Laboratories and furnace builders measure temperatures inside ultra-high-vacuum chambers with type K thermocouples. They need a thermocouple vacuum feedthrough on a CF40 flange that brings four separate circuits through the chamber wall. A temperature difference along the feedthrough must not falsify the reading.

Users bolt it to a port over a new copper gasket and plug sensors in from inside the chamber and instrument cables from outside. They change either by hand, without soldering. We supply the mating connectors for both ends. A reversed connector must not go on. Nothing in the vacuum may contain zinc, plastic or grease, or trap gas.

We are a vacuum-components firm with machining, sheet work, welding, furnaces, grinding and plating. Outside suppliers offer ceramics, glass, mouldings, castings, wire, springs, pressings and fasteners.

| Subject | Target or limit |
|---|---|
| Volume | 600 a year |
| Flange | CF40, ISO 3669; gasket 48.2 x 37 x 2 mm |
| Port | bore 34.8 mm, neck up to 55 mm long; connectors usable beyond the neck |
| Reach from sealing face into chamber | 100 mm at most |
| Height above air face | 70 mm at most |
| Free radius round each M6 bolt axis, connectors on | 9 mm |
| Plug-in interface | ASTM E1684 miniature: flat pins 0.8 mm thick, 2.4 (plus) and 3.2 mm (minus) wide, 7.9 mm apart |
| Sensor wire; instrument cable | up to 0.5 mm; up to 4 mm |
| Pull-off force of a connector | 3 to 10 N |
| Error from 100 K along the feedthrough | 2 K at most |
| Pressure | 1 bar outside, 1e-10 mbar inside |
| Helium leak | 2e-10 mbar l/s at most |
| Bakeout | 400 °C; air-side connectors may come off |
| Air side in service | 200 °C |
| Insulation | 500 megohm at 250 V |

The designer's answer:

**What the brief fixes**

Four type K circuits mean eight conductors, each insulated and sealed. Type K gives about 41 µV/K. If copper carried the signal through the wall, a 100 K difference would lose 4.1 mV, a 100 K error. So each leg must keep its own alloy, KP or KN, from terminal to terminal.

Air pressure loads a wall sealed at 35 mm with π/4 × 35² × 0.1 = 96 N. That is small. The hard cases are the furnace joints, the 34.8 mm bore and the plugging force on long wires.

**Eight seals through one wall**

| Choice | Taken | Alternative | Why it loses |
|---|---|---|---|
| Seal | eight ceramic tubes with 4.4 mm seats | one ceramic disc, 33 mm across | steel shrinks about 10e-6/K more than alumina; over 810 K that is 0.134 mm at the disc's radius, 0.018 mm at a small seal's |
| Carrier | header welded into the flange | seals brazed straight into the flange | one leaking seal scraps a finished knife edge |
| Connector layout | square ring, 34.3 mm span | four 16 x 8 mm connectors stacked flat | the inner two covers lie against a neighbour and can't be opened in place; 35.0 mm across, even with edges rounded to 1.2 mm |
| Vacuum housings | alumina | PEEK | serves to about 250 °C |
| Contact force | separate leaf spring | sprung thermocouple strip | cold work shifts its voltage, and bakeout relaxes it |

Each seal is a stack. A Kovar sleeve stands in the header, an alumina insulator in the sleeve and a Kovar cap on the insulator. The wire passes through the cap's neck. Kovar follows alumina closely, and the 0.35 mm walls yield to what difference remains. The insulator's bore opens to the vacuum, so it traps no gas. Between sleeve and cap lie 4.1 mm of bare ceramic. Caps 5.6 mm across on a 7.9 mm pitch leave 2.3 mm between legs.

The header is a cup with a 2 mm floor. Taken as simply supported, it sees 1.24 × 0.1 × (16.7/2)² = 8.6 MPa. The 2.4 mm ligaments between 5.5 mm holes raise this to 8.6 × 7.9/2.4 = 28 MPa, low for 304L. Air pushes the header onto a step in the flange. Its 0.75 mm lip ends flush with the flange's 0.8 mm lip, and they are welded from the vacuum side, about 12 mm of steel away from the nearest braze.

**Wires long enough to clear the neck**

The wires run from 34 mm above the air face to 75 mm below it. The vacuum connectors therefore start 62.3 mm behind the sealing face. A 1.3 mm wire, free over 70 mm, buckles at π² × 190,000 × 0.140/(4 × 70²) = 13 N. While a 15° tip lifts its spring, plugging needs about 5 × (tan 29° + 0.25) = 4 N a wire. A 0.8 mm wire would buckle at 1.9 N.

A flat blade is welded to the outer side of each wire end. The wire's end then stops the socket.

**A clip that has to keep its grip after bakeout**

Each blade lies between a flat contact of its own alloy and a leaf spring of cold-rolled alloy 625. The signal passes directly from blade to contact. The leaf is 1.6 x 0.6 mm and the blade lifts it 0.45 mm. With rigid ears it would press with 3 × 205,000 × 0.0288 × 0.45/9.85³ = 8.3 N. The ears twist, so I estimate 5 N, to be tested. Friction at 0.25 on two faces of two blades then gives 4 × 0.25 × 5 = 5 N a socket.

Nominal bending stress at the leaf's root is 5 × 9.4/0.096 = 490 MPa. The corner there raises it. The spring is welded at its ears' outer edges, away from the root, so the root stays hard.

The slots are 2.85 and 3.65 mm wide. The 3.2 mm minus blade is 0.35 mm too wide for the plus slot.

**Two housings for two climates**

Both sockets are 25.4 x 16 x 8 mm with M2 screw terminals and a removable cover. Outside, PPS-GF40 stands 200 °C and moulds in the yellow of type K. It takes heat-set inserts.

Inside, M2 threads in alumina would chip, and pressed inserts would crack it. Loose nuts slide into T-slots open at the back, which also vent the threads. The ceramic shell lies 0.7 mm nearer the axis and has 1.2 mm edges, which bring the ring to 34.3 mm.

**Pieces and processes at 600 a year**

| Piece | Material | Process and what it asks |
|---|---|---|
| Flange | 304 | turned and milled; recess and knife edge finished last, in one set-up |
| Header | 304L | turned, drilled, reamed; thin weld lip |
| Sleeve, cap | Kovar | turned, 4 µm nickel; a shoulder or rim to seat on |
| Insulator | alumina | pressed, turned green, fired; only the two seats ground, then metallised |
| Conductors | KP, KN wire | straightened, cut, chamfered |
| Blades, contacts | KP, KN strip | stamped, bevels ground; one thickness each |
| Leaf spring | alloy 625 | progressive die; inside bends of four thicknesses; one shape for both legs |
| Air body, cover | PPS-GF40 | injection moulded; draft, slots from a slide |
| Vacuum body, cover | alumina | dry pressed and fired; parted on the blades' plane, play for 1% shrinkage scatter |

Screws, nuts, spring washers and inserts are bought, all M2.

**From furnace to plugged sockets**

1. Stack header, sleeves, insulators, caps and wires on a fixture that sets the wires' height.
2. Hold at 750 °C for an hour to relieve the Kovar, then braze in vacuum at about 830 °C. Silver-copper joins the stack; active filler wets the bare wires. Leak test.
3. Put the header into the flange and weld the lips.
4. Weld on the blades, clean and test with helium.
5. Weld springs to contacts and gauge each gap to 0.35 ± 0.03 mm.
6. Fit inserts or nuts, the covers' nuts first. Add clips, washers, terminal screws and covers.
7. Push the sockets on; check continuity, polarity and insulation. Pull the vacuum sockets off again for mounting.
8. Pack them beside the flange with the mounting instructions: bolt the flange on with bare blades, then plug the vacuum sockets on from inside the chamber. Before the flange is taken out, pull them off from inside.

**Verdicts**

| Target | Verdict |
|---|---|
| 600 a year | processes suit it; tooling not costed |
| CF40 and gasket | met: 69.9 mm, six 6.8 mm holes on 58.7, recess 48.3 |
| Port bore 34.8 | met with bare blades, 2 × √(12.7² + 5.55²) = 27.7 mm across: the vacuum sockets are plugged on from inside once the flange is bolted, and must come off again before it is taken out. With them on, 34.3 mm when straight, it is missed on a level axis, where their weight bends the wires by about 0.5 mm against 0.25 mm a side; skew from the slots' 0.45 mm play is untested |
| Neck 55, reach 100 | met: 62.3 to the sockets' mouths, 87.7 to their ends |
| Height 70 | met: 59.4 mm |
| Bolt room 9 | met: 10.4 mm to the header's rim, 11 mm to the sockets |
| Plug-in interface, no reversal | met: standard blades, 0.35 mm interference |
| Wire 0.5, cable 4 | met: 0.2 mm left over the vacuum terminal's head; 4.4 mm hole |
| Pull-off 3 to 10 N | to be tested; 5 N estimated |
| Error 2 K | to be tested on certified, matched alloy lots |
| Pressure | 1 bar met: 28 MPa against 304L's yield of about 170 MPa cold, 100 MPa at 400 °C; 1e-10 mbar to be tested |
| Clean, vented vacuum side | met: no zinc, plastic or grease; bores and threads open to the vacuum |
| Leak, insulation | to be tested on every unit |
| Bakeout 400 °C | to be tested, chiefly for spring relaxation; the air sockets must be pulled off first |
| Air side 200 °C | not shown: PPS-GF40 stands 200 °C with nothing in hand, and the inserts' hold under screw preload, as the plastic creeps, is to be tested there |

**What I accept, and what stays open**

- Rocking a socket can lift a spring by 0.7 mm in all. I estimate 1070 MPa at its root corner, against a yield of 1100 MPa. With the gap gauged at its low limit, 0.32 mm, that becomes 1070 × 0.73/0.7 = 1116 MPa, which is too much. The slots' 0.35 mm headroom must shrink before release, and the corner still needs testing.
- The long wires bend easily. A sideways 1 N at a vacuum socket's mouth gives 0.5 × 70/0.216 = 162 MPa in each. If the vacuum sockets are left on while the flange goes in or out, a bent wire, a skewed socket or, on a level axis, the sockets' own weight soon uses up the 0.25 mm a side in the port. The wires need a guide near their blades, which the model doesn't have yet.
- A leaking seal can't be repaired.
- The vacuum covers' nuts are loose once their screws are out. Holding the body cable end down keeps them under their holes. The terminal screws there may only be loosened, or their nuts drop out at the back, into the chamber. A stop that keeps them in the T-slots is still to be designed.
- Deposits on the bare ceramic lower the insulation, so the bands must stay clean.

The model that follows shows all eight sockets plugged on, as in service.

design.py (build123d, millimetres) builds the pieces and their assembly, and ends with product, the parts list, where each made piece names the folder of its shop programs. Its other words: bodies: what moves as one, the first standing still; joins: how the copies of a body hold; joints: a tree, each at 0 in the pose drawn; stops: copies that meet at the end of a range; order: each copy with the way it comes from, and how far; show: about six seconds of the product at work; stands: false if it is held, hung or bolted down; mounted: what a wall, door or bench holds; part_of: the larger machine; yearly: how many are made in a year; spec: the ratings, loads, sizes and flows of such a product; tolerances: datums, sizes and fits that matter, by piece.

FILE: design.py
"""Four-pair type K thermocouple feedthrough on a CF40 flange, with miniature sockets at both ends."""
from math import atan2, cos, degrees, dist, radians, sin, tan

from build123d import *


# The sealed body: z runs along the axis from the flange's air face, +z toward the air.
# Flange, CF40 to ISO 3669
FLANGE_D, FLANGE_T, FLANGE_CHAMFER = 69.9, 12.7, 0.8
BOLTS, BOLT_CIRCLE, BOLT_HOLE = 6, 58.7, 6.8
RECESS_D, FLOOR_DEPTH = 48.3, 1.2  # gasket recess
RECESS_R = 0.5  # the ball mill's corner, deeper than the gasket lies
KNIFE_D, KNIFE_DEPTH, KNIFE_FLANK, KNIFE_BACK = 41.9, 0.65, 20, 30  # knife edge
KNIFE_LIMITS = "diameter +-0.1, depth +-0.05, run-out 0.02, Ra 0.8, circular lay, no radial mark"
KNIFE_FOOT = KNIFE_D - 2 * (FLOOR_DEPTH - KNIFE_DEPTH) * tan(radians(KNIFE_BACK))
LEAK_W, LEAK_DEPTH = 2, 1.4
SEAT_D = 38.1
SEAT_DEPTH, BORE_D = 7.9, 35  # step that carries the header
WELD_LIP, RELIEF_W, RELIEF_DEPTH = 0.8, 1.5, 1.2  # weld lip and the groove behind it
BREAK = 0.3

# Header
HEADER_D, HEADER_TOP, HEADER_R = 37.8, 0.8, 0.6
HEADER_T, HEADER_PLAY, HEADER_HOLE, HOLLOW_R = 2, 0.1, 5.5, 0.8
HOLLOW_D = BORE_D - 2 * WELD_LIP
FLOOR_Z = FLOOR_DEPTH - FLANGE_T

# Seals: sleeve, insulator and cap
SLEEVE_D, SLEEVE_TOP, FOOT_T, FOOT_R = 5.2, 5.4, 0.3, 0.7
BAND_D, BAND_TOP = 5, 9.5
CAP_D, CAP_STEP, CAP_TOP, CAP_R = 5.6, 12.8, 15.5, 0.3
NECK_D, NECK_TIP, NECK_H = 2.6, 2, 1.2
SEAL_BORE, BRAZE_PLAY, LEAD_IN = 4.5, 0.08, 0.2
INSULATOR_SEAT = 4.4  # as ground, with room for the metallising and the filler
FOOT_LAP, CAP_LAP, CAP_DEPTH, CAP_HOLE = 3, 3, 3.3, 1.4
TAIL_D, TAIL_Z, INSULATOR_BORE = 3.6, -5, 1.5  # the insulator's tail guides the wire

# Conductors, and blades with the pitch and section of the miniature thermocouple connector (ASTM E1684)
PAIRS, WIRE_D, AIR_END, VACUUM_END = 4, 1.3, 34, -75
WIRE_CHAMFER = 0.1
PITCH, BLADE_T, PLUS_W, MINUS_W = 7.9, 0.8, 2.4, 3.2
BLADE_OUT, BLADE_LAP = 12.3, 7.5
BLADE_IN, BEVEL, TIP_T = 10, 15, 0.3  # length in the socket, and the tip's bevel in degrees and its land
WIRE_OUT = BLADE_OUT - (BLADE_T + WIRE_D) / 2

# Sockets: x runs back from the mouth, z from the blades' plane toward the cover.
SOCKET_L, SOCKET_W, SOCKET_T, SOCKET_R, EDGE_R = 25.4, 16, 8, 2.5, 0.4
# The ceramic sockets are rounder and lie nearer the axis: the four span 34.3, and pass the 34.8 bore of a CF40 port.
CERAMIC_R, CERAMIC_INSET = 1.2, 0.7
SEAM_X, SEAM_GAP, CABLE_D = 12.8, 0.1, 4.4
TIE_X, TIE_D, TIE_SINK = (4, 10), 2.4, 4.2
GRIP_X, GRIP_PITCH, GRIPS, GRIP_R, GRIP_DEPTH = 14.6, 3.2, 3, 1.3, 0.5
MARK_X, MARK_D, MARK_DEPTH, MARK_BAR = 10, 2.6, 0.2, (1.9, 0.5)
SCREW_X, SCREW_Y, HEAD_HOLE = 22, 5, 4.3
SLOT_PLAY, HEADROOM, CHANNEL_W, CHANNEL_ROOF, MOUTH_CHAMFER = 0.45, 0.35, 2.2, 1.1, 0.4
DRAFT, ROOM_DRAFT = 0.5, 3
TERMINAL_X, SCREW_HOLE, CABLE_X = 16.5, 2.4, 18.4
ROOM_X, ROOM_L, ROOM_W, ROOM_ROOF, ROOM_R = 13.8, 5.4, 13.3, 0.9, 0.5  # room over the terminals
BARRIER_L, BARRIER_W, NOTCH_L, NOTCH_H = 3.7, 1.2, 3, 0.5
INSERT_D = 3
INSERT_L, INSERT_DEPTH, TERMINAL_INSERT_L, TERMINAL_DEPTH = 3, 3.2, 2, 2.2
PILOT_X, PILOT_D, PILOT_H, PILOT_PLAY, PILOT_DRAFT = 7, 2, 0.8, 0.15, 10
NUT_AF, NUT_T, NUT_PLAY, NUT_SEAT, NUT_RUN, NUT_LEDGE = 4, 1.6, 0.15, -2, 0.65, 0.7

# A contact of the leg's alloy lies under each blade, sunk into the body.
CONTACT_T, NOSE_X, NOSE_T, NOSE_BEVEL = 0.6, 0.1, 0.1, 25
TAB_W, TAB_R, TAB_HOLE, TAB_PLAY = 5, 0.5, 2.2, 0.3
TAB_X, TAB_END, BED_Z = SEAM_X + TAB_PLAY / 2, TERMINAL_X + TAB_W / 2, -BLADE_T / 2 - CONTACT_T

# A leaf spring is welded on each contact. The blade lifts it by SPRING_LIFT, and is pinched with about 5 N.
SPRING_W, SPRING_T, SPRING_R, SPRING_LIFT = 1.6, 0.6, 2.4, 0.45
SPRING_END, FORK_D, ROOT_X, RISE_L, LIP_L = 14.5, 5.4, 11.8, 2.5, 1.7
RISE, FALL, LIP = 30, 4, 30  # degrees

# Screws, ISO 7045, and the terminals' spring washers, DIN 137
SCREW_D, HEAD_D, HEAD_H = 2, 4, 1.6
COVER_SCREW_L, TERMINAL_SCREW_L, VACUUM_SCREW_L = 6, 3, 4
CROSS_D, CROSS_W, CROSS_FLOOR = 2.4, 0.6, 0.4
WASHER_D, WASHER_HOLE, WASHER_T = 5, 2.2, 0.5
HEAD_SEAT, TERMINAL_SEAT = SOCKET_T / 2 - HEAD_H, WASHER_T - BLADE_T / 2

COVER_SCREWS = [(SCREW_X, side * SCREW_Y) for side in (-1, 1)]
TERMINALS = [(TERMINAL_X, side * PITCH / 2) for side in (-1, 1)]
TERMINAL_INSERTS = [Pos(*xy, BED_Z) for xy in TERMINALS]
INSERTS = [Pos(*xy, -SOCKET_T / 2) * Rot(X=180) for xy in COVER_SCREWS]
NUT_SLOTS = [Pos(x, y, NUT_SEAT) * Rot(Z=degrees(atan2(to_y - y, to_x - x)))
             for (x, y), (to_x, to_y) in zip(TERMINALS, COVER_SCREWS)]  # x runs from the terminal to the cover screw
NUT_PITCH = dist(TERMINALS[0], COVER_SCREWS[0])
TURNS = [Rot(Z=360 / PAIRS * pair) for pair in range(PAIRS)]
SEALS = [turn * Pos(WIRE_OUT, side * PITCH / 2) for turn in TURNS for side in (1, -1)]  # plus, minus in turn
ON_BASE = (Align.CENTER, Align.CENTER, Align.MIN)


def make_flange():
    lip, relief, tip = BORE_D / 2 + WELD_LIP, FLOOR_Z + RELIEF_DEPTH, KNIFE_DEPTH - FLANGE_T
    corner = tip + (RECESS_D - KNIFE_D) / 2 * tan(radians(KNIFE_FLANK))
    with BuildPart() as flange:
        with BuildSketch(Plane.XZ) as section:
            Polygon((BORE_D / 2, FLOOR_Z), (lip, FLOOR_Z), (lip, relief), (lip + RELIEF_W, relief),
                    (lip + RELIEF_W, FLOOR_Z), (KNIFE_FOOT / 2, FLOOR_Z), (KNIFE_D / 2, tip), (RECESS_D / 2, corner),
                    (RECESS_D / 2, -FLANGE_T), (FLANGE_D / 2, -FLANGE_T), (FLANGE_D / 2, 0), (SEAT_D / 2, 0),
                    (SEAT_D / 2, -SEAT_DEPTH), (BORE_D / 2, -SEAT_DEPTH), align=None)
            fillet(section.vertices().group_by(Axis.X)[-2].sort_by(Axis.Y)[-1], RECESS_R)
            chamfer(section.vertices().group_by(Axis.X)[-1], FLANGE_CHAMFER)
            chamfer(section.vertices().group_by(Axis.Y)[-1].sort_by(Axis.X)[0], BREAK)
            chamfer(section.vertices().group_by(Axis.X)[0].sort_by(Axis.Y)[-1], BREAK)
        revolve(axis=Axis.Z)
        with PolarLocations(BOLT_CIRCLE / 2, BOLTS):
            CounterSinkHole(BOLT_HOLE / 2, BOLT_HOLE / 2 + BREAK, counter_sink_angle=90)
        # Two leak-test grooves, midway between bolts
        with BuildSketch(Plane.XY.offset(-FLANGE_T)):
            Rectangle(LEAK_W, FLANGE_D)
            Circle(RECESS_D / 2 - RECESS_R, mode=Mode.SUBTRACT)
        extrude(amount=LEAK_DEPTH, mode=Mode.SUBTRACT)
    return flange.part


def make_header():
    lip, under = (BORE_D - HEADER_PLAY) / 2, HEADER_TOP - HEADER_T
    with BuildPart() as header:
        with BuildSketch(Plane.XZ) as section:
            Polygon((0, HEADER_TOP), (0, under), (HOLLOW_D / 2, under), (HOLLOW_D / 2, FLOOR_Z), (lip, FLOOR_Z),
                    (lip, -SEAT_DEPTH), (HEADER_D / 2, -SEAT_DEPTH), (HEADER_D / 2, HEADER_TOP), align=None)
            fillet(section.vertices().group_by(Axis.Y)[-2].sort_by(Axis.X)[-1], HOLLOW_R)
            fillet(section.vertices().group_by(Axis.Y)[-1].sort_by(Axis.X)[-1], HEADER_R)
        revolve(axis=Axis.Z)
        with Locations(*SEALS):
            Hole(HEADER_HOLE / 2)
    return header.part


def make_sleeve():
    """Its flared foot stands on z = 0, and the spigot under it goes into the header."""
    bore, wall, spigot = SEAL_BORE / 2, SLEEVE_D / 2, (HEADER_HOLE - BRAZE_PLAY) / 2
    foot, top = wall + FOOT_R, SLEEVE_TOP - HEADER_TOP
    with BuildPart() as sleeve:
        with BuildSketch(Plane.XZ) as section:
            with BuildLine():
                side = Polyline((wall, FOOT_T + FOOT_R), (wall, top), (bore, top), (bore, -HEADER_T),
                                (spigot, -HEADER_T), (spigot, 0), (foot, 0), (foot, FOOT_T))
                RadiusArc(side @ 1, side @ 0, FOOT_R)
            make_face()
            chamfer(section.vertices().group_by(Axis.Y)[0].sort_by(Axis.X)[-1], LEAD_IN)
        revolve(axis=Axis.Z)
    return sleeve.part


def make_insulator(stock=0):
    """The bare band stands on z = 0, with a metallised seat at either side of it."""
    bore, seat, band = INSULATOR_BORE / 2, INSULATOR_SEAT / 2 + stock, BAND_TOP - SLEEVE_TOP
    end, top = TAIL_Z - SLEEVE_TOP, band + CAP_LAP
    with BuildPart() as insulator:
        with BuildSketch(Plane.XZ) as section:
            Polygon((bore, end), (TAIL_D / 2, end), (TAIL_D / 2, -FOOT_LAP), (seat, -FOOT_LAP), (seat, 0),
                    (BAND_D / 2, 0), (BAND_D / 2, band), (seat, band), (seat, top), (bore, top), align=None)
            corners = section.vertices().group_by(Axis.X)[-2].sort_by(Axis.Y)
            chamfer([corners[0], corners[-1]], BREAK + stock)
            chamfer(section.vertices().group_by(Axis.X)[0], BREAK)
        revolve(axis=Axis.Z)
    return insulator.part


def make_cap():
    """The rim of its skirt stands on z = 0."""
    step, top = CAP_STEP - BAND_TOP, CAP_TOP - BAND_TOP
    with BuildPart() as cap:
        with BuildSketch(Plane.XZ) as section:
            Polygon((SEAL_BORE / 2, 0), (SLEEVE_D / 2, 0), (SLEEVE_D / 2, step), (CAP_D / 2, step), (CAP_D / 2, top),
                    (NECK_D / 2, top), (NECK_TIP / 2, top + NECK_H), (CAP_HOLE / 2, top + NECK_H),
                    (CAP_HOLE / 2, CAP_DEPTH), (SEAL_BORE / 2, CAP_DEPTH), align=None)
            fillet(section.vertices().group_by(Axis.X)[-1].sort_by(Axis.Y)[-1], CAP_R)
        revolve(axis=Axis.Z)
    return cap.part


def make_conductor():
    with BuildPart() as conductor:
        Cylinder(WIRE_D / 2, AIR_END - VACUUM_END, align=ON_BASE)
        chamfer(conductor.edges().filter_by(GeomType.CIRCLE), WIRE_CHAMFER)
    return conductor.part


def make_blade(width):
    """It laps the wire up to x = 0, and enters the socket from there."""
    heel = BLADE_IN - (BLADE_T - TIP_T) / 2 / tan(radians(BEVEL))
    with BuildPart() as blade:
        with BuildSketch():
            with Locations((BLADE_IN - width / 2, 0)):
                Circle(width / 2)
                Rectangle(BLADE_LAP + BLADE_IN - width / 2, width, align=(Align.MAX, Align.CENTER))
        extrude(amount=BLADE_T / 2, both=True)
        with BuildSketch(Plane.XZ):
            Polygon((BLADE_IN, TIP_T / 2), (BLADE_IN, BLADE_T / 2), (heel, BLADE_T / 2), align=None)
            mirror(about=Plane.XZ)
        extrude(amount=width, both=True, mode=Mode.SUBTRACT)
    return blade.part


def make_contact(width):
    """A flat strip on z = 0, with a bevelled nose at the mouth and a wide tab for the spring's tail and the terminal."""
    heel = NOSE_X + (CONTACT_T - NOSE_T) / tan(radians(NOSE_BEVEL))
    with BuildPart() as contact:
        with BuildSketch(), Locations((TAB_END, 0)):
            RectangleRounded(TAB_END - TAB_X, TAB_W, TAB_R, align=(Align.MAX, Align.CENTER))
            Rectangle(TAB_END - NOSE_X, width, align=(Align.MAX, Align.CENTER))
        extrude(amount=CONTACT_T)
        with Locations((TERMINAL_X, 0)):
            Hole(TAB_HOLE / 2)
        with BuildSketch(Plane.XZ):
            Polygon((NOSE_X, NOSE_T), (heel, CONTACT_T), (NOSE_X, CONTACT_T), align=None)
        extrude(amount=width, both=True, mode=Mode.SUBTRACT)
    return contact.part


def spring_line():
    """The middle of the spring's strip as (x, z): tail, root, knee, the crown that bears on the blade, lip."""
    rise, fall, lip, tail = radians(RISE), radians(FALL), radians(LIP), (SPRING_T - BLADE_T) / 2
    knee = (ROOT_X - RISE_L * cos(rise), tail + RISE_L * sin(rise))
    low = BLADE_T / 2 + SPRING_R + SPRING_T - (SPRING_R + SPRING_T / 2) * cos((lip - fall) / 2) / cos((lip + fall) / 2)
    crown = (knee[0] - (knee[1] - low) / tan(fall), low)
    end = (crown[0] - LIP_L * cos(lip), low + LIP_L * sin(lip))
    return [(SPRING_END, tail), (ROOT_X, tail), knee, crown, end]


def make_spring():
    """The leaf ends in a fork round the terminal's washer. Its ears take the welds, so that the root stays hard."""
    with BuildPart() as spring:
        with BuildSketch(Plane.XZ):
            with BuildLine():
                FilletPolyline(*spring_line(), radius=SPRING_R + SPRING_T / 2)
            trace(line_width=SPRING_T)
        extrude(amount=TAB_W, both=True)
        with BuildSketch() as plan:
            with Locations((SPRING_END, 0)):
                Rectangle(SPRING_END, SPRING_W, align=(Align.MAX, Align.CENTER))
                Rectangle(SPRING_END - TAB_X, TAB_W, align=(Align.MAX, Align.CENTER))
            fillet(plan.vertices().group_by(Axis.X)[1], TAB_R)
            with Locations((TERMINAL_X, 0)):
                Circle(FORK_D / 2, mode=Mode.SUBTRACT)
        extrude(amount=SOCKET_T, both=True, mode=Mode.INTERSECT)
    return spring.part


def blade_slots(draft, minus_side, top=SOCKET_T / 2):
    """A wide and a narrow slot for contact and blade, each with a flared mouth and a channel over it for the spring."""
    height, on_floor = CONTACT_T + BLADE_T + HEADROOM, (Align.CENTER, Align.MIN)
    with BuildPart() as slots:
        for side, width in ((minus_side, MINUS_W + SLOT_PLAY), (-minus_side, PLUS_W + SLOT_PLAY)):
            mouth = Plane.YZ * Pos(side * PITCH / 2, BED_Z)
            with BuildSketch(mouth):
                Rectangle(width, 2 * height)
                Rectangle(CHANNEL_W, top - CHANNEL_ROOF - BED_Z, align=on_floor)
            extrude(amount=SEAM_X, taper=draft)
            with BuildSketch(mouth):
                Rectangle(width + 2 * MOUTH_CHAMFER, 2 * (height + MOUTH_CHAMFER))
            extrude(amount=2 * MOUTH_CHAMFER, taper=45)
        split(bisect_by=Plane.XY.offset(BED_Z))  # the contact's bed is level
    return slots.part


def tab_pockets():
    with BuildPart() as pockets:
        with BuildSketch(), Locations((SEAM_X, 0)), GridLocations(0, PITCH, 1, 2):
            RectangleRounded(TAB_END - TAB_X + TAB_PLAY, TAB_W + TAB_PLAY, TAB_R, align=(Align.MIN, Align.CENTER))
        extrude(amount=BED_Z)
    return pockets.part


def wire_room(top=SOCKET_T / 2):
    """The hollow in the cover: a barrier parts the terminals, and two notches run on into the slots for the springs."""
    with BuildPart() as room:
        with BuildSketch(), Locations((ROOM_X, 0)):
            RectangleRounded(ROOM_L, ROOM_W, ROOM_R, align=(Align.MIN, Align.CENTER))
            SlotOverall(2 * BARRIER_L, BARRIER_W, mode=Mode.SUBTRACT)
        extrude(amount=top - ROOM_ROOF, taper=ROOM_DRAFT)
        with BuildSketch(), Locations((ROOM_X, 0)), GridLocations(0, PITCH, 1, 2):
            Rectangle(NOTCH_L, ROOM_W - PITCH)
        extrude(amount=NOTCH_H, taper=ROOM_DRAFT)
    return room.part


def socket_shell(draft, minus_side, edge_r=EDGE_R, inset=0):
    """Body and cover as one."""
    middle, top = Plane.XY.offset(-inset), SOCKET_T / 2 - inset
    with BuildPart() as shell:
        with BuildSketch(middle) as plan:
            Rectangle(SOCKET_L, SOCKET_W, align=(Align.MIN, Align.CENTER))
            fillet(plan.vertices().group_by(Axis.X)[-1], SOCKET_R)
        extrude(amount=SOCKET_T / 2, taper=draft)
        fillet(shell.edges().group_by(Axis.Z)[-1], edge_r)
        mirror(about=middle)
        with BuildSketch(Plane.YZ.offset(CABLE_X)):
            Circle(CABLE_D / 2)
        extrude(amount=SOCKET_L, mode=Mode.SUBTRACT)
        for hollow in (blade_slots(draft, minus_side, top), tab_pockets()):
            add(hollow, mode=Mode.SUBTRACT)
        with Locations((0, 0, top)):
            with Locations(*[(x, 0) for x in TIE_X]):
                CounterSinkHole(TIE_D / 2, TIE_SINK / 2, counter_sink_angle=90)
            with Locations(*COVER_SCREWS):
                CounterBoreHole(SCREW_HOLE / 2, HEAD_HOLE / 2, HEAD_H)
    return shell.part


def air_shell(seam, lean, mode):
    """The fluted shell, cut at a drafted seam: SUBTRACT leaves the body, INTERSECT the cover."""
    with BuildPart() as shell:
        add(socket_shell(DRAFT, minus_side=1))
        with BuildSketch(), Locations((GRIP_X, 0)):
            with GridLocations(GRIP_PITCH, SOCKET_W + 2 * (GRIP_R - GRIP_DEPTH), GRIPS, 2):
                Circle(GRIP_R)
        extrude(amount=SOCKET_T / 2, both=True, taper=-DRAFT, mode=Mode.SUBTRACT)
        with BuildSketch(Plane.XZ):
            Polygon((seam, 0), (SOCKET_L, 0), (SOCKET_L, SOCKET_T),
                    (seam + SOCKET_T * tan(radians(lean)), SOCKET_T), align=None)
        extrude(amount=SOCKET_W, both=True, mode=mode)
    return shell.part


def make_air_body():
    with BuildPart() as body:
        add(air_shell(SEAM_X, -DRAFT, Mode.SUBTRACT))
        with Locations(*TERMINAL_INSERTS):
            Hole(INSERT_D / 2, TERMINAL_DEPTH)
        with Locations(*INSERTS):
            Hole(INSERT_D / 2, INSERT_DEPTH)
        # Polarity signs, left standing in sunk discs
        with BuildSketch(Plane.XY.offset(SOCKET_T / 2)):
            with Locations((MARK_X, PITCH / 2), (MARK_X, -PITCH / 2)):
                Circle(MARK_D / 2)
                Rectangle(*MARK_BAR, rotation=90, mode=Mode.SUBTRACT)
            with Locations((MARK_X, -PITCH / 2)):
                Rectangle(*MARK_BAR, mode=Mode.SUBTRACT)
        extrude(amount=-MARK_DEPTH, mode=Mode.SUBTRACT)
    return body.part


def make_air_cover():
    with BuildPart() as cover:
        add(air_shell(SEAM_X + SEAM_GAP, DRAFT, Mode.INTERSECT))
        add(wire_room(), mode=Mode.SUBTRACT)
    return cover.part


def vacuum_shell(keep):
    """The ceramic shell parts on the blades' plane from end to end, so that both halves leave the die."""
    with BuildPart() as shell:
        add(socket_shell(0, minus_side=-1, edge_r=CERAMIC_R, inset=CERAMIC_INSET))
        split(bisect_by=Plane.XY, keep=keep)
    return shell.part


def make_vacuum_body():
    width = NUT_AF + NUT_PLAY
    with BuildPart() as body:
        add(vacuum_shell(Keep.BOTTOM))
        with Locations(*TERMINALS):
            Hole(SCREW_HOLE / 2)
        with BuildSketch(), Locations((PILOT_X, 0)):
            Circle(PILOT_D / 2)
        extrude(amount=PILOT_H, taper=PILOT_DRAFT)
        # Two T-slots in the back, which vent the threads. The cover's nut goes in under the terminal and slides on
        # behind the ledges; the terminal's nut then shuts it in
        for run, across, depth in ((0, width, SOCKET_T), (NUT_PITCH, width - 2 * NUT_LEDGE, SOCKET_T),
                                   (NUT_PITCH, width, NUT_T + NUT_PLAY)):
            with BuildSketch(*NUT_SLOTS), Locations((run / 2, 0)):
                SlotCenterToCenter(run + 2 * NUT_RUN, across)
            extrude(amount=-depth, mode=Mode.SUBTRACT)
    return body.part


def make_vacuum_cover():
    with BuildPart() as cover:
        add(vacuum_shell(Keep.TOP))
        add(wire_room(SOCKET_T / 2 - CERAMIC_INSET), mode=Mode.SUBTRACT)
        with BuildSketch(), Locations((PILOT_X, 0)):
            Circle((PILOT_D + PILOT_PLAY) / 2)
        extrude(amount=PILOT_H + PILOT_PLAY, taper=PILOT_DRAFT, mode=Mode.SUBTRACT)
    return cover.part


def make_screw(length):
    with BuildPart() as screw:
        Cylinder(HEAD_D / 2, HEAD_H, align=ON_BASE)
        fillet(screw.edges().sort_by(Axis.Z)[-1], HEAD_H / 2)
        for angle in (0, 90):
            with BuildSketch(Plane.XZ.rotated((0, 0, angle))):
                Polygon((-CROSS_D / 2, HEAD_H), (-CROSS_W / 2, CROSS_FLOOR), (CROSS_W / 2, CROSS_FLOOR),
                        (CROSS_D / 2, HEAD_H), align=None)
            extrude(amount=CROSS_W / 2, both=True, mode=Mode.SUBTRACT)
        with Locations((0, 0, -length)):
            Cylinder(SCREW_D / 2, length, align=ON_BASE)
    return screw.part


def make_insert(length):
    with BuildPart() as insert:
        Cylinder(INSERT_D / 2, length, align=(Align.CENTER, Align.CENTER, Align.MAX))
        Hole(SCREW_D / 2)
    return insert.part


def make_washer():
    with BuildPart() as washer:
        Cylinder(WASHER_D / 2, WASHER_T, align=ON_BASE)
        Hole(WASHER_HOLE / 2)
    return washer.part


def make_nut():
    with BuildPart() as nut:
        with BuildSketch():
            RegularPolygon(NUT_AF / 2, 6, major_radius=False)
            Circle(SCREW_D / 2, mode=Mode.SUBTRACT)
        extrude(amount=NUT_T)
    return nut.part


# The axis lies level, with the air side toward -y.
POSE = Pos(Z=FLANGE_D / 2) * Rot(X=90)
TO_AIR, TO_VACUUM = [0, -1, 0], [0, 1, 0]
AIR = [POSE * turn * Location(Plane((BLADE_OUT, 0, AIR_END), (0, 0, 1), (1, 0, 0))) for turn in TURNS]
VACUUM = [POSE * turn * Location(Plane((BLADE_OUT, 0, VACUUM_END), (0, 0, -1), (1, 0, 0))) for turn in TURNS]
SOCKETS, SHELLS = AIR + VACUUM, AIR + [at * Pos(Z=-CERAMIC_INSET) for at in VACUUM]
# Air and vacuum sockets are of opposite hands, so that the wires run straight and all covers face outward.
PLUS = [at * Pos(Y=-PITCH / 2) for at in AIR] + [at * Pos(Y=PITCH / 2) for at in VACUUM]
MINUS = [at * Pos(Y=PITCH / 2) for at in AIR] + [at * Pos(Y=-PITCH / 2) for at in VACUUM]
NUTS = [slot * Pos(x, 0, -NUT_T) for x in (0, NUT_PITCH) for slot in NUT_SLOTS]

if __name__ == "__main__":
    sleeve, insulator, cap, conductor = make_sleeve(), make_insulator(), make_cap(), make_conductor()
    plus_blade, minus_blade = make_blade(PLUS_W), make_blade(MINUS_W)
    plus_contact, minus_contact, spring = make_contact(PLUS_W), make_contact(MINUS_W), make_spring()
    air_body, air_cover = make_air_body(), make_air_cover()
    vacuum_body, vacuum_cover = make_vacuum_body(), make_vacuum_cover()
    cover_screw, terminal_screw = make_screw(COVER_SCREW_L), make_screw(TERMINAL_SCREW_L)
    vacuum_screw, washer, nut = make_screw(VACUUM_SCREW_L), make_washer(), make_nut()
    insert, terminal_insert = make_insert(INSERT_L), make_insert(TERMINAL_INSERT_L)
    assembly = Compound(children=[
        POSE * make_flange(),  # Flange-1
        POSE * make_header(),  # Header-1
        *[POSE * at * Pos(Z=HEADER_TOP) * sleeve for at in SEALS],  # Sleeve
        *[POSE * at * Pos(Z=SLEEVE_TOP) * insulator for at in SEALS],  # Insulator
        *[POSE * at * Pos(Z=BAND_TOP) * cap for at in SEALS],  # Cap
        *[POSE * at * Pos(Z=VACUUM_END) * conductor for at in SEALS[::2]],  # Plus conductor
        *[POSE * at * Pos(Z=VACUUM_END) * conductor for at in SEALS[1::2]],  # Minus conductor
        *[at * plus_blade for at in PLUS],  # Plus blade
        *[at * minus_blade for at in MINUS],  # Minus blade
        *[at * Pos(Z=BED_Z) * plus_contact for at in PLUS],  # Plus contact
        *[at * Pos(Z=BED_Z) * minus_contact for at in MINUS],  # Minus contact
        *[at * spring for at in PLUS + MINUS],  # Leaf spring
        *[at * air_body for at in AIR],  # Air body
        *[at * air_cover for at in AIR],  # Air cover
        *[at * vacuum_body for at in VACUUM],  # Vacuum body
        *[at * vacuum_cover for at in VACUUM],  # Vacuum cover
        *[at * place * insert for at in AIR for place in INSERTS],  # Insert
        *[at * place * terminal_insert for at in AIR for place in TERMINAL_INSERTS],  # Terminal insert
        *[at * place * nut for at in VACUUM for place in NUTS],  # Nut
        *[at * Pos(*xy, -BLADE_T / 2) * washer for at in SOCKETS for xy in TERMINALS],  # Spring washer
        *[at * Pos(*xy, TERMINAL_SEAT) * terminal_screw for at in AIR for xy in TERMINALS],  # Terminal screw
        *[at * Pos(*xy, TERMINAL_SEAT) * vacuum_screw for at in VACUUM for xy in TERMINALS],  # Vacuum terminal screw
        *[at * Pos(*xy, HEAD_SEAT) * cover_screw for at in SHELLS for xy in COVER_SCREWS],  # Cover screw
    ])


def copies(name, count, first=1):
    return [f"{name}-{n}" for n in range(first, first + count)]


def put(names, way, travel):
    return {"put": names, "from": way, "travel": travel}


POLES, PULL = ("Plus", "Minus"), BLADE_IN + 5
sleeves, insulators, caps = (copies(name, len(SEALS)) for name in ("Sleeve", "Insulator", "Cap"))
conductors = [f"{pole} conductor-{pair + 1}" for pair in range(PAIRS) for pole in POLES]
wall = ["Flange-1", "Header-1", *sleeves, *insulators, *caps]
wetted = wall + conductors

# The header is TIG welded lip to lip from the vacuum side; the seals are furnace brazed with silver-copper.
# The wires' joints take active filler (Ag 63 Cu 35 Ti 2), pasted into the caps' necks: it wets the bare alloys' oxide.
# In the furnace the header lies on a graphite stand, whose floor carries the wires' ends at VACUUM_END.
# An hour at 750 C, before the filler melts, takes the turning stresses out of the Kovar.
joins = [["Header-1", "Flange-1", "weld"]]
for stack in zip(sleeves, insulators, caps, conductors):
    joins += [[upper, lower, "braze"] for upper, lower in zip(stack, ("Header-1", *stack))]
order = [{"group": "brazed header", "steps": [
             {"put": ["Header-1"]}, put(sleeves, TO_AIR, 10), put(insulators, TO_AIR, 20), put(caps, TO_AIR, 10),
             put(conductors, TO_AIR, 100)]},
         {"put": ["@brazed header"]}, put(["Flange-1"], TO_VACUUM, 90)]

# Each blade is spot welded to the outer side of its wire.
for n, at in enumerate(SOCKETS):
    joins += [[f"{pole} blade-{n + 1}", f"{pole} conductor-{n % PAIRS + 1}", "weld"] for pole in POLES]
    order.append(put([f"{pole} blade-{n + 1}" for pole in POLES], at.z_axis.direction, 10))

# Each socket is built aside, and pushed onto its blades as far as the wires' ends.
bodies, joints, stops = {"feedthrough": ["Flange-1"]}, [], []
for n, at in enumerate(SOCKETS):
    air, pair, out, back = n < PAIRS, n % PAIRS, at.z_axis.direction, at.x_axis.direction
    side = "Air" if air else "Vacuum"
    name, body, cover = f"{side.lower()} socket {pair + 1}", f"{side} body-{pair + 1}", f"{side} cover-{pair + 1}"
    contacts = [f"{pole} contact-{n + 1}" for pole in POLES]
    springs = [f"Leaf spring-{n + 1}", f"Leaf spring-{n + 1 + len(SOCKETS)}"]
    terminals = copies("Terminal screw" if air else "Vacuum terminal screw", 2, 2 * pair + 1)
    washers, screws = copies("Spring washer", 2, 2 * n + 1), copies("Cover screw", 2, 2 * n + 1)
    # A spring is laser welded to its contact at the ears' outer edges only; the clip's gap is then gauged to within 0.03.
    clips = [f"{pole.lower()} clip {n + 1}" for pole in POLES]
    for clip, contact, leaf in zip(clips, contacts, springs):
        joins.append([leaf, contact, "weld"])
        order.append({"group": clip, "steps": [{"put": [contact]}, put([leaf], out, 5)]})
    if air:
        threads = copies("Terminal insert", 2, 2 * pair + 1) + copies("Insert", 2, 2 * pair + 1)
        joins += [[thread, body, "press"] for thread in threads]  # knurled and heat-set
        steps = [put(threads[:2], out, 10), put(threads[2:], -out, 10),
                 *[{"put": [f"@{clip}"], "path": [out * -BED_Z, back * SOCKET_L]} for clip in clips]]
    else:
        threads = copies("Nut", 4, 4 * pair + 1)
        steps = [{"put": [thread], "path": [(at * slot).x_axis.direction * -NUT_PITCH, out * -10]}
                 for thread, slot in zip(threads[2:], NUT_SLOTS)]
        steps += [put(threads[:2], -out, 10), *[put([f"@{clip}"], out, 10) for clip in clips]]
    bodies[name] = [body, cover, *threads, *contacts, *springs, *washers, *terminals, *screws]
    wetted += [] if air else bodies[name] + [f"{pole} blade-{n + 1}" for pole in POLES]
    joints.append({"name": name, "type": "slide", "on": "feedthrough", "moves": name, "at": at.position, "axis": back,
                   "range": [0, PULL], "comes_out": True, "holds_by": [springs[0], f"Plus blade-{n + 1}"]})
    stops.append({"joint": name, "at": 0, "between": [body, f"Plus conductor-{pair + 1}"]})
    order += [{"group": name, "steps": [{"put": [body]}, *steps, put(washers, out, 10), put(terminals, out, 10),
                                        put([cover], out, 10), put(screws, out, 10)]},
              put([f"@{name}"], back, PULL)]
sockets = [joint["name"] for joint in joints]

# Wire, blades and contacts of a leg are cut from thermocouple stock, bought in matched lots with an EMF certificate.
KP = {"stock": "type KP (Chromel, Ni 90 Cr 10) to ASTM E230", "material": "nichrome"}
KN = {"stock": "type KN (Alumel, Ni 95 Al 2 Mn 2 Si 1) to ASTM E230", "material": "nickel alloy 200"}
SPRING_ALLOY = {"stock": "alloy 625 strip, cold rolled to a yield of 1100 MPa", "material": "nickel alloy 625"}
PLASTIC = "PPS-GF40"  # bears 200 C for good
STAINLESS = {"material": "stainless steel 304", "finish": "stainless steel"}
YELLOW, WHITE = "#f5c814 plastic", "white ceramic"


def made(name, material, finish=None, **words):
    folder = name.lower().replace(" ", "_")
    return {name: {"folder": folder, "material": material, "finish": finish or material, **words}}


product = {
    "name": "Four-pair type K thermocouple vacuum feedthrough, CF40",
    "yearly": 600,
    "pieces": {
        **made("Flange", **STAINLESS),
        **made("Header", "stainless steel 304L"),
        **made("Sleeve", "nickel alloy Kovar"),
        **made("Insulator", "ceramic Al2O3", WHITE),
        **made("Cap", "nickel alloy Kovar"),
        **made("Plus conductor", **KP),
        **made("Minus conductor", **KN),
        **made("Plus blade", **KP),
        **made("Minus blade", **KN),
        **made("Plus contact", **KP),
        **made("Minus contact", **KN),
        **made("Leaf spring", **SPRING_ALLOY, flexible=True),
        **made("Air body", PLASTIC, YELLOW),
        **made("Air cover", PLASTIC, YELLOW),
        **made("Vacuum body", "ceramic Al2O3", WHITE),
        **made("Vacuum cover", "ceramic Al2O3", WHITE),
        "Insert": {"bought": f"INSERT M2x{INSERT_L}"},
        "Terminal insert": {"bought": f"INSERT M2x{TERMINAL_INSERT_L}"},
        "Nut": {"bought": "ISO4032 M2", **STAINLESS},
        "Spring washer": {"bought": "DIN137 M2", **STAINLESS, "material": "stainless spring steel 301"},
        "Terminal screw": {"bought": f"ISO7045 M2x{TERMINAL_SCREW_L}", **STAINLESS},
        "Vacuum terminal screw": {"bought": f"ISO7045 M2x{VACUUM_SCREW_L}", **STAINLESS},
        "Cover screw": {"bought": f"ISO7045 M2x{COVER_SCREW_L}", **STAINLESS},
    },
    "bodies": bodies, "joins": joins, "joints": joints, "stops": stops, "order": order,
    "show": [{"move": dict.fromkeys(names, to), "seconds": 1.5}
             for to in (PULL, 0) for names in (sockets[:PAIRS], sockets[PAIRS:])],
    "stands": False, "mounted": ["Flange-1"], "part_of": "vacuum chamber",
    "tolerances": {"Flange": {
        "general": "ISO 2768-mK",
        "datums": [[RECESS_D / 2 + 1, 0, -FLANGE_T], [RECESS_D / 2, 0, BREAK - FLANGE_T]],
        "features": [{"at": [RECESS_D / 2, 0, BREAK - FLANGE_T], "size": [0, 0.2], "ra": 0.8},
                     {"at": [KNIFE_FOOT / 2 - BREAK, 0, FLOOR_Z], "place": 0.05, "ra": 0.8}]}},
    "spec": {"mates": [["Flange-1", "CF40 flange", [0, FLANGE_T, FLANGE_D / 2], TO_VACUUM]],
             "size": [FLANGE_D, AIR_END - VACUUM_END + 2 * SOCKET_L, FLANGE_D], "grams": 370,
             "vacuum": wall, "wetted": wetted, "mbar": 1e-10,
             "loads": [{"in": "Header-1", "bar": 1}],  # the air presses from outside
             "celsius": [-30, 200],  # with the air sockets on
             "bake_c": 400, "range_c": [-100, 400]},  # only with the air sockets pulled off
}
